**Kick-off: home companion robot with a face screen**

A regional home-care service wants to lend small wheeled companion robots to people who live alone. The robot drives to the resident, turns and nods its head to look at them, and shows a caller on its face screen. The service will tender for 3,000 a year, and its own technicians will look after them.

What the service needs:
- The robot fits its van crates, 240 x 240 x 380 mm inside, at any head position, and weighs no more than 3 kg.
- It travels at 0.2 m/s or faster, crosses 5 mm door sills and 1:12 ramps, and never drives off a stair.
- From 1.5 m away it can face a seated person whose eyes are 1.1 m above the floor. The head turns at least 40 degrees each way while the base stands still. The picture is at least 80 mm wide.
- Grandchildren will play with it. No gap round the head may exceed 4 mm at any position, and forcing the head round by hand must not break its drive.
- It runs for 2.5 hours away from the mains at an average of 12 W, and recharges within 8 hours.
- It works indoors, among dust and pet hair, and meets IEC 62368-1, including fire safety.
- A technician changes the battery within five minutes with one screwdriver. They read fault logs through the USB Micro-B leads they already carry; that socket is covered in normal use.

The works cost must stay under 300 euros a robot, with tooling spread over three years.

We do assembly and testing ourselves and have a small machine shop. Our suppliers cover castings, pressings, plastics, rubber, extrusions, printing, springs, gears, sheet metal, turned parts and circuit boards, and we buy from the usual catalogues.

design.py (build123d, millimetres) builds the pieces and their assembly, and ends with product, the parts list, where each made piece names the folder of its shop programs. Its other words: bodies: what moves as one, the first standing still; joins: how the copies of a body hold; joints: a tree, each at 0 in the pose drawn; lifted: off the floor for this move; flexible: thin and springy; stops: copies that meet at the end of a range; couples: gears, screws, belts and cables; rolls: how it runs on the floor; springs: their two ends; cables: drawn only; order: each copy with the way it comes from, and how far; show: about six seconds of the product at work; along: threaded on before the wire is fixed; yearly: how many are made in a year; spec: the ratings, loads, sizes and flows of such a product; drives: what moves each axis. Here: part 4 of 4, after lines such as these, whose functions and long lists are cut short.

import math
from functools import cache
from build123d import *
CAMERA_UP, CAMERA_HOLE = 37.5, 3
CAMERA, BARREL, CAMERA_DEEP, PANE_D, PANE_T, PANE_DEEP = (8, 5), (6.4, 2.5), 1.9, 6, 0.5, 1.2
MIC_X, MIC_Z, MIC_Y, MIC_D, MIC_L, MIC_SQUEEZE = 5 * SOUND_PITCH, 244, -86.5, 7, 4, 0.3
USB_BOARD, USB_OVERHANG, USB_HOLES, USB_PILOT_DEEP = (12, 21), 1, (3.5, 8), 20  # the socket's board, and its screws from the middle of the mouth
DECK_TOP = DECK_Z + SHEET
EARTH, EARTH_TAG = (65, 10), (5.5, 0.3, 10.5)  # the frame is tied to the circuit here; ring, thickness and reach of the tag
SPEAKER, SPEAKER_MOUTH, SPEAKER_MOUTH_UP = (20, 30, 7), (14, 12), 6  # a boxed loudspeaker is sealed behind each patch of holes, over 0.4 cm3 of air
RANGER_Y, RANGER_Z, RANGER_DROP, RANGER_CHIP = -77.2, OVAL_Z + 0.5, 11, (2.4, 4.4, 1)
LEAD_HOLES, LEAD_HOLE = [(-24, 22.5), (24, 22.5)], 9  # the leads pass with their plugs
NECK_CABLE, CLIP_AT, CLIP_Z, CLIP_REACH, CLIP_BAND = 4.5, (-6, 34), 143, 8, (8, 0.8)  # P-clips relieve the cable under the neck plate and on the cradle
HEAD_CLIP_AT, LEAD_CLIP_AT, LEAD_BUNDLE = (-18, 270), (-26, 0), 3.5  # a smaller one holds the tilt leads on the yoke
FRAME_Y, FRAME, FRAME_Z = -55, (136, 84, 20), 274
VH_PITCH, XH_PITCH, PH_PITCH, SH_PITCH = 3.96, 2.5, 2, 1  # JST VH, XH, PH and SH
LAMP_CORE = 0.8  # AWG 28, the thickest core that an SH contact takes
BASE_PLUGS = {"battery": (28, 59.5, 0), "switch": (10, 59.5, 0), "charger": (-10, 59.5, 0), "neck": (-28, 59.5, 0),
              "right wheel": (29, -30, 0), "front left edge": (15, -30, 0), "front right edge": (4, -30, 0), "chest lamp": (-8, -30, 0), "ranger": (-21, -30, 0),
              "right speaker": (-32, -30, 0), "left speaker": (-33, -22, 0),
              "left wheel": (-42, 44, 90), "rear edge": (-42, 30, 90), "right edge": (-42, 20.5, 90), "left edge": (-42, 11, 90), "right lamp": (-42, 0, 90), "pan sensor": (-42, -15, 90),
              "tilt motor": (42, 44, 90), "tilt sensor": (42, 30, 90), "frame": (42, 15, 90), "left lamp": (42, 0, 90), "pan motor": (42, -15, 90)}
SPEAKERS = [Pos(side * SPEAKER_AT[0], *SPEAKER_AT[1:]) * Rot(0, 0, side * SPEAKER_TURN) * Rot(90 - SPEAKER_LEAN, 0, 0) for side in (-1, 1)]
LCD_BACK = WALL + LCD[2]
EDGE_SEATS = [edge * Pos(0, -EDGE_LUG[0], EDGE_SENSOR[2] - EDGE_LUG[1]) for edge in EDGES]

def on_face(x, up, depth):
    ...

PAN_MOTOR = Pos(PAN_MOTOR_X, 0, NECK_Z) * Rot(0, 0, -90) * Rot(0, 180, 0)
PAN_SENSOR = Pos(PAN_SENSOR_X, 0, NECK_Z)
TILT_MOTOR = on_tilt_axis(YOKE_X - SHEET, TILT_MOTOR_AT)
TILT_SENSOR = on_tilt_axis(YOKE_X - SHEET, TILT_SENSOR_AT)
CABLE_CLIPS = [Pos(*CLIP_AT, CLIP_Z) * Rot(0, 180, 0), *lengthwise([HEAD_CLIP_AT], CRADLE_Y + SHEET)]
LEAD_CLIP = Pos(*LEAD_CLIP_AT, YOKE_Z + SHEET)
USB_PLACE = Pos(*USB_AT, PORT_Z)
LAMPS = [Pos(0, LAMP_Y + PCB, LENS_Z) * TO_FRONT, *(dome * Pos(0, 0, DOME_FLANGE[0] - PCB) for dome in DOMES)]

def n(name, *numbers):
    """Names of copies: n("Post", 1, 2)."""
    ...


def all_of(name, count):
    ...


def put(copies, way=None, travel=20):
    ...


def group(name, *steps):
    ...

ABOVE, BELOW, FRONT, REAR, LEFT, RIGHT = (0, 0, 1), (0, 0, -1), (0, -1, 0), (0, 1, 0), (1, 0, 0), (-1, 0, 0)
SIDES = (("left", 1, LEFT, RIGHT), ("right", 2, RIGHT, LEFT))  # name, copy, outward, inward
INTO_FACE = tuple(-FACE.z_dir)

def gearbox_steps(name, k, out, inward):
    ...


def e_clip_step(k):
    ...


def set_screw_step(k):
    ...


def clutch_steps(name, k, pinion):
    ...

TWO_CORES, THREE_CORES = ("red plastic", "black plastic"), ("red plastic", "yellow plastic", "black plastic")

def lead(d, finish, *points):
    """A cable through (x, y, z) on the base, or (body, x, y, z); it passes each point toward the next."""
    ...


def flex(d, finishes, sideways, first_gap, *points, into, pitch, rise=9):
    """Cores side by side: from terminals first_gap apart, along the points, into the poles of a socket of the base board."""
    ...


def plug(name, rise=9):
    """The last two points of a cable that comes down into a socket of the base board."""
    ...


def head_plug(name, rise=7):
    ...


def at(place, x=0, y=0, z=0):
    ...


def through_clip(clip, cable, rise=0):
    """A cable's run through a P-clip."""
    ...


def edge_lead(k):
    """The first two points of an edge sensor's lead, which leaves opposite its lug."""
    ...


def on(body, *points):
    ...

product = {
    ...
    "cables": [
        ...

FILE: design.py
        lead(1.6, "grey plastic", *edge_lead(3), (60, 24, 22.5), (60, 35, 26), (47, 53, 28.5), (25, 66, 31), (0, 70, 32), (-30, 64, 35), (-55, 48, 46), (-59.5, 42, 62), (-60.5, 39.5, 72),
             (-66, 20, 100), (-53, 11.5, 113), *plug("left edge", 8)),
        lead(1.6, "grey plastic", *edge_lead(4), (-2, 63.5, 22.5), (-9, 66, 26), (-22, 62, 30), (-40, 53, 37), (-51, 47, 50), (-52.5, 45.5, 62), (-52.5, 44.5, 72), (-57.5, 37, 98), (-56, 34, 108.5), (-49.5, 31.5, 113),
             (-43.7, 30.3, 109.5), *plug("rear edge", 6)),
        *flex(LAMP_CORE, THREE_CORES, LEFT, SH_PITCH, at(LAMPS[0], 0, -2, -1.5), at(LAMPS[0], 0, -5, -2), (-4, -49, 163), (-8, -39, 161.5), (-8, -31, 150), into="chest lamp", pitch=SH_PITCH, rise=20),
        *(core for lamp, name in zip(LAMPS[1:], ("left lamp", "right lamp"))
          for core in flex(LAMP_CORE, THREE_CORES, REAR, SH_PITCH, at(lamp, z=-1), at(lamp, z=-12), (BASE_PLUGS[name][0] * 1.2, 0, 116), into=name, pitch=SH_PITCH)),
        lead(1.5, "green plastic", (EARTH[0], EARTH[1] - EARTH_TAG[2], DECK_TOP + EARTH_TAG[1]), (EARTH[0], EARTH[1] - EARTH_TAG[2], 72), (61, 10, 102), (50, 14, 111), *plug("frame", 8)),
        lead(1.6, "grey plastic", (0, RANGER_Y + 1, RANGER_Z - 4), (0, RANGER_Y + 3, RANGER_Z - 4), (-4, -60, 136), (-16, -40, 120), *plug("ranger", 10)),
        *(core for speaker, name in zip(SPEAKERS, ("right speaker", "left speaker"))
          for core in flex(1.1, TWO_CORES, LEFT, 2, *(at(speaker, 0, -10, -SPEAKER[2] - step) for step in (0, 3)), (BASE_PLUGS[name][0] + 8, BASE_PLUGS[name][1] - 14, 116), into=name, pitch=PH_PITCH)),
        *flex(1, TWO_CORES, REAR, 8, at(PAN_MOTOR, z=-27), at(PAN_MOTOR, z=-27.3), (36.5, 0, 204), (44, 1, 203), (46, 9, 199), (39, 16, 196), (27, 21, 189),
             (*LEAD_HOLES[1], 178), (*LEAD_HOLES[1], 160), (38, 0, 130), into="pan motor", pitch=PH_PITCH, rise=14),
        lead(1.8, "grey plastic", at(PAN_SENSOR, 0, 7.5, 12.5), at(PAN_SENSOR, 0, 9, 12.5), (-27, 19, 183), (*LEAD_HOLES[0], 174), (*LEAD_HOLES[0], 160), (-38, 0, 130), *plug("pan sensor", 14)),
        *flex(1, TWO_CORES, REAR, 8, *on("neck", at(TILT_MOTOR, z=-27), at(TILT_MOTOR, z=-27.5), (-6, 28, 225), (-16, 17, 217), (-18, 9, 212.8), *through_clip(LEAD_CLIP, LEAD_BUNDLE, rise=0.7)[::-1],
              (-15, -11, 217), (-6, -12, 224), (2, -6, 222), (3.3, -2.5, 212), (3.3, -2, 200)), (5, -1, 156), (15, 15, 136), (36, 38, 122), into="tilt motor", pitch=PH_PITCH, rise=12),
        lead(1.8, "grey plastic", *on("neck", at(TILT_SENSOR, 7, 0, -13.5), at(TILT_SENSOR, 7, 0, -17), (-3, 43, 233), (-14, 28, 215), (-18, 9, 211), *through_clip(LEAD_CLIP, LEAD_BUNDLE, rise=-0.65)[::-1],
             (-15, -14, 216), (-5, -15, 226), (4, -6, 227), (3.5, 1.5, 214), (3, 2, 200)), (3, 4, 155), (16, 12, 131), (36, 26, 120), *plug("tilt sensor", 11)),
        # In the head the neck cable arches from its clip down through the tilt axis, so that nodding only bends it.
        lead(NECK_CABLE, "black plastic", *head_plug("neck", 5)[::-1], *on("head", (-1, -32, 247), (-6, -31, 256), *through_clip(CABLE_CLIPS[1], NECK_CABLE)[::-1], (-9, -31, 287), (-6, -18, 291), (-3, -5, 284),
             (-1.5, -1.5, 270)), *on("neck", (-1.5, -1.5, 245), (-1.5, -1.5, 212), (-1.5, -1.5, 200)), (-2, -3, 160),
             (-3, -7, 147), (-6, -3, 136), (-10, 8, 131.5), (-13, 19.5, 135.5), *through_clip(CABLE_CLIPS[0], NECK_CABLE), (-19, 52, 133), *plug("neck", 18)),
        *(lead(1.2, "grey plastic", ("head", x, MIC_Y + MIC_L, MIC_Z), ("head", x, MIC_Y + MIC_L + 4, MIC_Z), ("head", x, -58, 229), ("head", x, -42, 230), ("head", x, -37, 238), *head_plug(name, 4))
          for x, name in ((-MIC_X, "right microphone"), (MIC_X, "left microphone"))),
        lead(0.3, "orange plastic", *on("head", at(on_face(26, 27, LCD_BACK)), at(on_face(26, 28, LCD_BACK + 2)), (26, -58, 313), (26, -54, 317.5), (26, -45, 315), (26, -42, 308)), *head_plug("display", 2)),
        lead(0.3, "orange plastic", *on("head", at(on_face(0, CAMERA_UP, CAMERA_DEEP + CAMERA[1])), at(on_face(0, CAMERA_UP + 1, CAMERA_DEEP + CAMERA[1] + 2)),
             (0, -54, 318), (0, -44, 314), (0, -42, 307)), *head_plug("camera", 2)),
        lead(1.1, "black plastic", ("head", -19, FRAME_Y - 0.9, 310), ("head", -19, FRAME_Y - 1.6, 315), ("head", -19, -51, 320), ("head", -19, -39, 315),
             ("head", -19, -37, 307), *head_plug("antenna", 4)),
        lead(2, "black plastic", *on("head", at(USB_PLACE, USB_BOARD[0], 0.25), at(USB_PLACE, USB_BOARD[0] + 1, 0.25), (-63, -5.5, 269), (-58.5, 4, 271), (-57, 22, 274), (-52, 46, 279), (-42, 52, 288), (-38, 38, 297), (-37, 5, 303), (-35, -22, 304)),
             *head_plug("service", 10)),
    ],
    "order": [
        *(step for side in SIDES for step in gearbox_steps(*side)),
        group("roller", put(n("Roller arm")), put(n("Roller inner ring") + n("Roller"), LEFT), put(n("Roller screw"), LEFT)),
        group("tray", put(n("Bottom tray")), put(n("Roller spring"), ABOVE, 60), put(["@roller"], ABOVE, 60), put(n("Arm pin"), RIGHT, 25),
              *(put(n("Castor cup", k) + n("Castor ball", k), ABOVE, 65) for k in (1, 2)), put(all_of("Castor screw", 4), ABOVE, 60), put(n("Nose glide", 1, 2), BELOW),
              *(put(n(name, k), tuple(Plane(seat).z_dir), 15) for k, seat in enumerate(EDGE_SEATS, 1) for name in ("Edge sensor", "Edge sensor screw"))),
        clutch_steps("pan", 1, "Pan pinion"), clutch_steps("tilt", 2, "Tilt pinion"),
        group("neck", put(n("Neck plate")), put(n("Neck motor", 1) + n("Neck motor shaft", 1), ABOVE, 30), put(n("Pan motor screw", 1, 2), BELOW, 30), put(["@pan clutch"], BELOW, 30),
              set_screw_step(1), put(n("Cable clip"), BELOW), put(n("Cable clip screw"), BELOW),
              put(n("Angle sensor", 1) + n("Angle sensor shaft", 1), ABOVE, 30), put(n("Angle sensor nut", 1), BELOW, 30),
              *(put(n("Neck bearing outer", k) + n("Neck bearing inner", k), ABOVE, 30) for k in (1, 2)), put(n("Bearing retainer"), ABOVE), put(all_of("Retainer screw", 3), ABOVE),
              put(n("Spindle"), ABOVE, 30), put(n("Pan gear"), BELOW, 30), put(all_of("Pan gear screw", 3), BELOW, 35), put(n("Sensor gear", 1), BELOW), e_clip_step(3)),
        group("yoke", put(n("Yoke")), put(n("Left standoff"), RIGHT), put(n("Right standoff"), LEFT), put(n("Grommet", 3) + n("Lead clip"), ABOVE), put(n("Clip screw", 1), ABOVE),
              put(n("Neck motor", 2) + n("Neck motor shaft", 2), RIGHT, 15), put(n("Tilt motor washer", 1, 2), LEFT), put(n("Tilt motor screw", 1, 2), LEFT),
              put(n("Angle sensor", 2) + n("Angle sensor shaft", 2), RIGHT), put(n("Angle sensor nut", 2), LEFT)),
        group("cradle", put(n("Cradle")), *(put(n("Tilt bearing outer", k) + n("Tilt bearing inner", k), inward) for name, k, out, inward in SIDES),
              put(n("Tilt sector"), RIGHT), put(n("Sector screw", 1, 2), LEFT), put(n("Cable clip", 2), REAR), put(n("Clip screw", 2), REAR), put(n("Post", 5, 6), REAR, 70), put(n("Post screw", 5, 6), FRONT)),
        group("computer", put(n("Head board")), put(n("Computer module"), REAR), put(n("Heat pad"), REAR)),
        group("head core", put(n("Head frame")), put(n("Antenna"), FRONT, 30), put(["@computer"], REAR), put(all_of("Head board screw", 4), REAR),
              put(["@cradle"], REAR), put(all_of("Cradle screw", 4), REAR, 30)),
        group("face", put(n("Head front shell")), put(n("Camera pane"), REAR, 90), put(n("Camera"), INTO_FACE, 15), put(n("Microphone", 1, 2), REAR, 100), put(n("Screen panel") + n("Screen glass"), REAR, 90),
              put(n("Foam pad", 4, 5), INTO_FACE, 80), put(n("Bezel"), FRONT)),
        group("nape", put(n("Head rear shell")), put(n("Port cover"), FRONT, 40), put(n("Service socket"), FRONT, 40), put(n("Service socket screw", 1, 2), FRONT, 40)),
        group("chest", put(n("Body front shell")), put(n("Chest lens") + n("Range window"), REAR, 90), put(n("Lamp board", 1) + n("Range sensor"), REAR, 90),
              put(n("Lamp screw", 1, 2) + n("Range sensor screw"), REAR, 90), put(n("Speaker", 1, 2), REAR, 90)),
        group("back", put(n("Body rear shell")), put(n("Main switch") + n("Charging socket"), REAR, 35), put(n("Socket nut"), FRONT, 90)),
        group("battery", put(n("Battery")), put(n("Pull ribbon"), BELOW)),
        group("door", put(n("Battery door")), put(n("Foam pad", 3), FRONT)),
        put(n("Deck")), put(n("Clinch nut", 1, 2, 3), ABOVE), put(n("Clinch nut", 4), BELOW), put(n("Clinch nut", 5, 6), FRONT),
        put(n("Grommet", 1, 2) + n("Earth tag"), ABOVE), put(n("Earth screw"), ABOVE), put(n("Foam pad", 1, 2), ABOVE), put(all_of("Post", 4), ABOVE), put(all_of("Post screw", 4), BELOW),
        put(["@left gearbox"], BELOW, 60), put(["@right gearbox"], BELOW, 60), put(all_of("Gear case screw", 4), ABOVE),
        put(n("Battery bay"), ABOVE, 105), put(all_of("Bay screw", 4), BELOW, 60),
        *(step for name, k, out, inward in SIDES for step in (put([f"@{name} wheel"], out, 45), put(n("Wheel screw", k), out, 35))),
        put(["@tray"], BELOW, 70), put(all_of("Tray screw", 3), BELOW, 70), put(n("Base board"), ABOVE, 80), put(all_of("Base board screw", 4), ABOVE, 80),
        put(["@neck"], ABOVE, 40), put(all_of("Neck plate screw", 4), ABOVE, 40), put(["@yoke"], ABOVE), put(all_of("Yoke screw", 4), ABOVE, 75),
        put(["@head core"], ABOVE, 60), *(put(n("Pivot screw", k), out, 30) for name, k, out, inward in SIDES),
        put(["@tilt clutch"], LEFT, 30), set_screw_step(2), put(n("Sensor gear", 2), LEFT, 30), e_clip_step(4),
        put(["@face"], FRONT, 100), put(all_of("Head frame screw", 4), REAR, 100), put(["@nape"], REAR, 110), put(n("Post screw", 7, 8), REAR, 40),
        put(["@chest"], FRONT, 110), put(all_of("Front shell screw", 4), REAR, 130), put(["@left dome"], REAR, 60), put(["@right dome"], REAR, 60),
        put(["@back"], REAR, 110), put(n("Lower shell screw", 1, 2) + n("Upper shell screw", 1, 2), REAR, 35),
        put(["@battery"], REAR, 100), put(["@door"], REAR, 30), put(n("Door screw", 1, 2), REAR, 30),
    ],
    "show": [{"light": True, "seconds": 0.3}, {"move": {"roll": 250}, "seconds": 1.4}, {"move": {"pan": 45}, "seconds": 0.8}, {"move": {"pan": -45}, "seconds": 1.5},
             {"move": {"pan": 0, "tilt": 15}, "seconds": 0.8}, {"move": {"tilt": -5}, "seconds": 0.7}, {"move": {"tilt": 10}, "seconds": 0.5}],
    "spec": {"size": [200, 195, 330], "grams": 2500, "volts": 7.4, "watts": 12, "run_hours": 2.5},
}
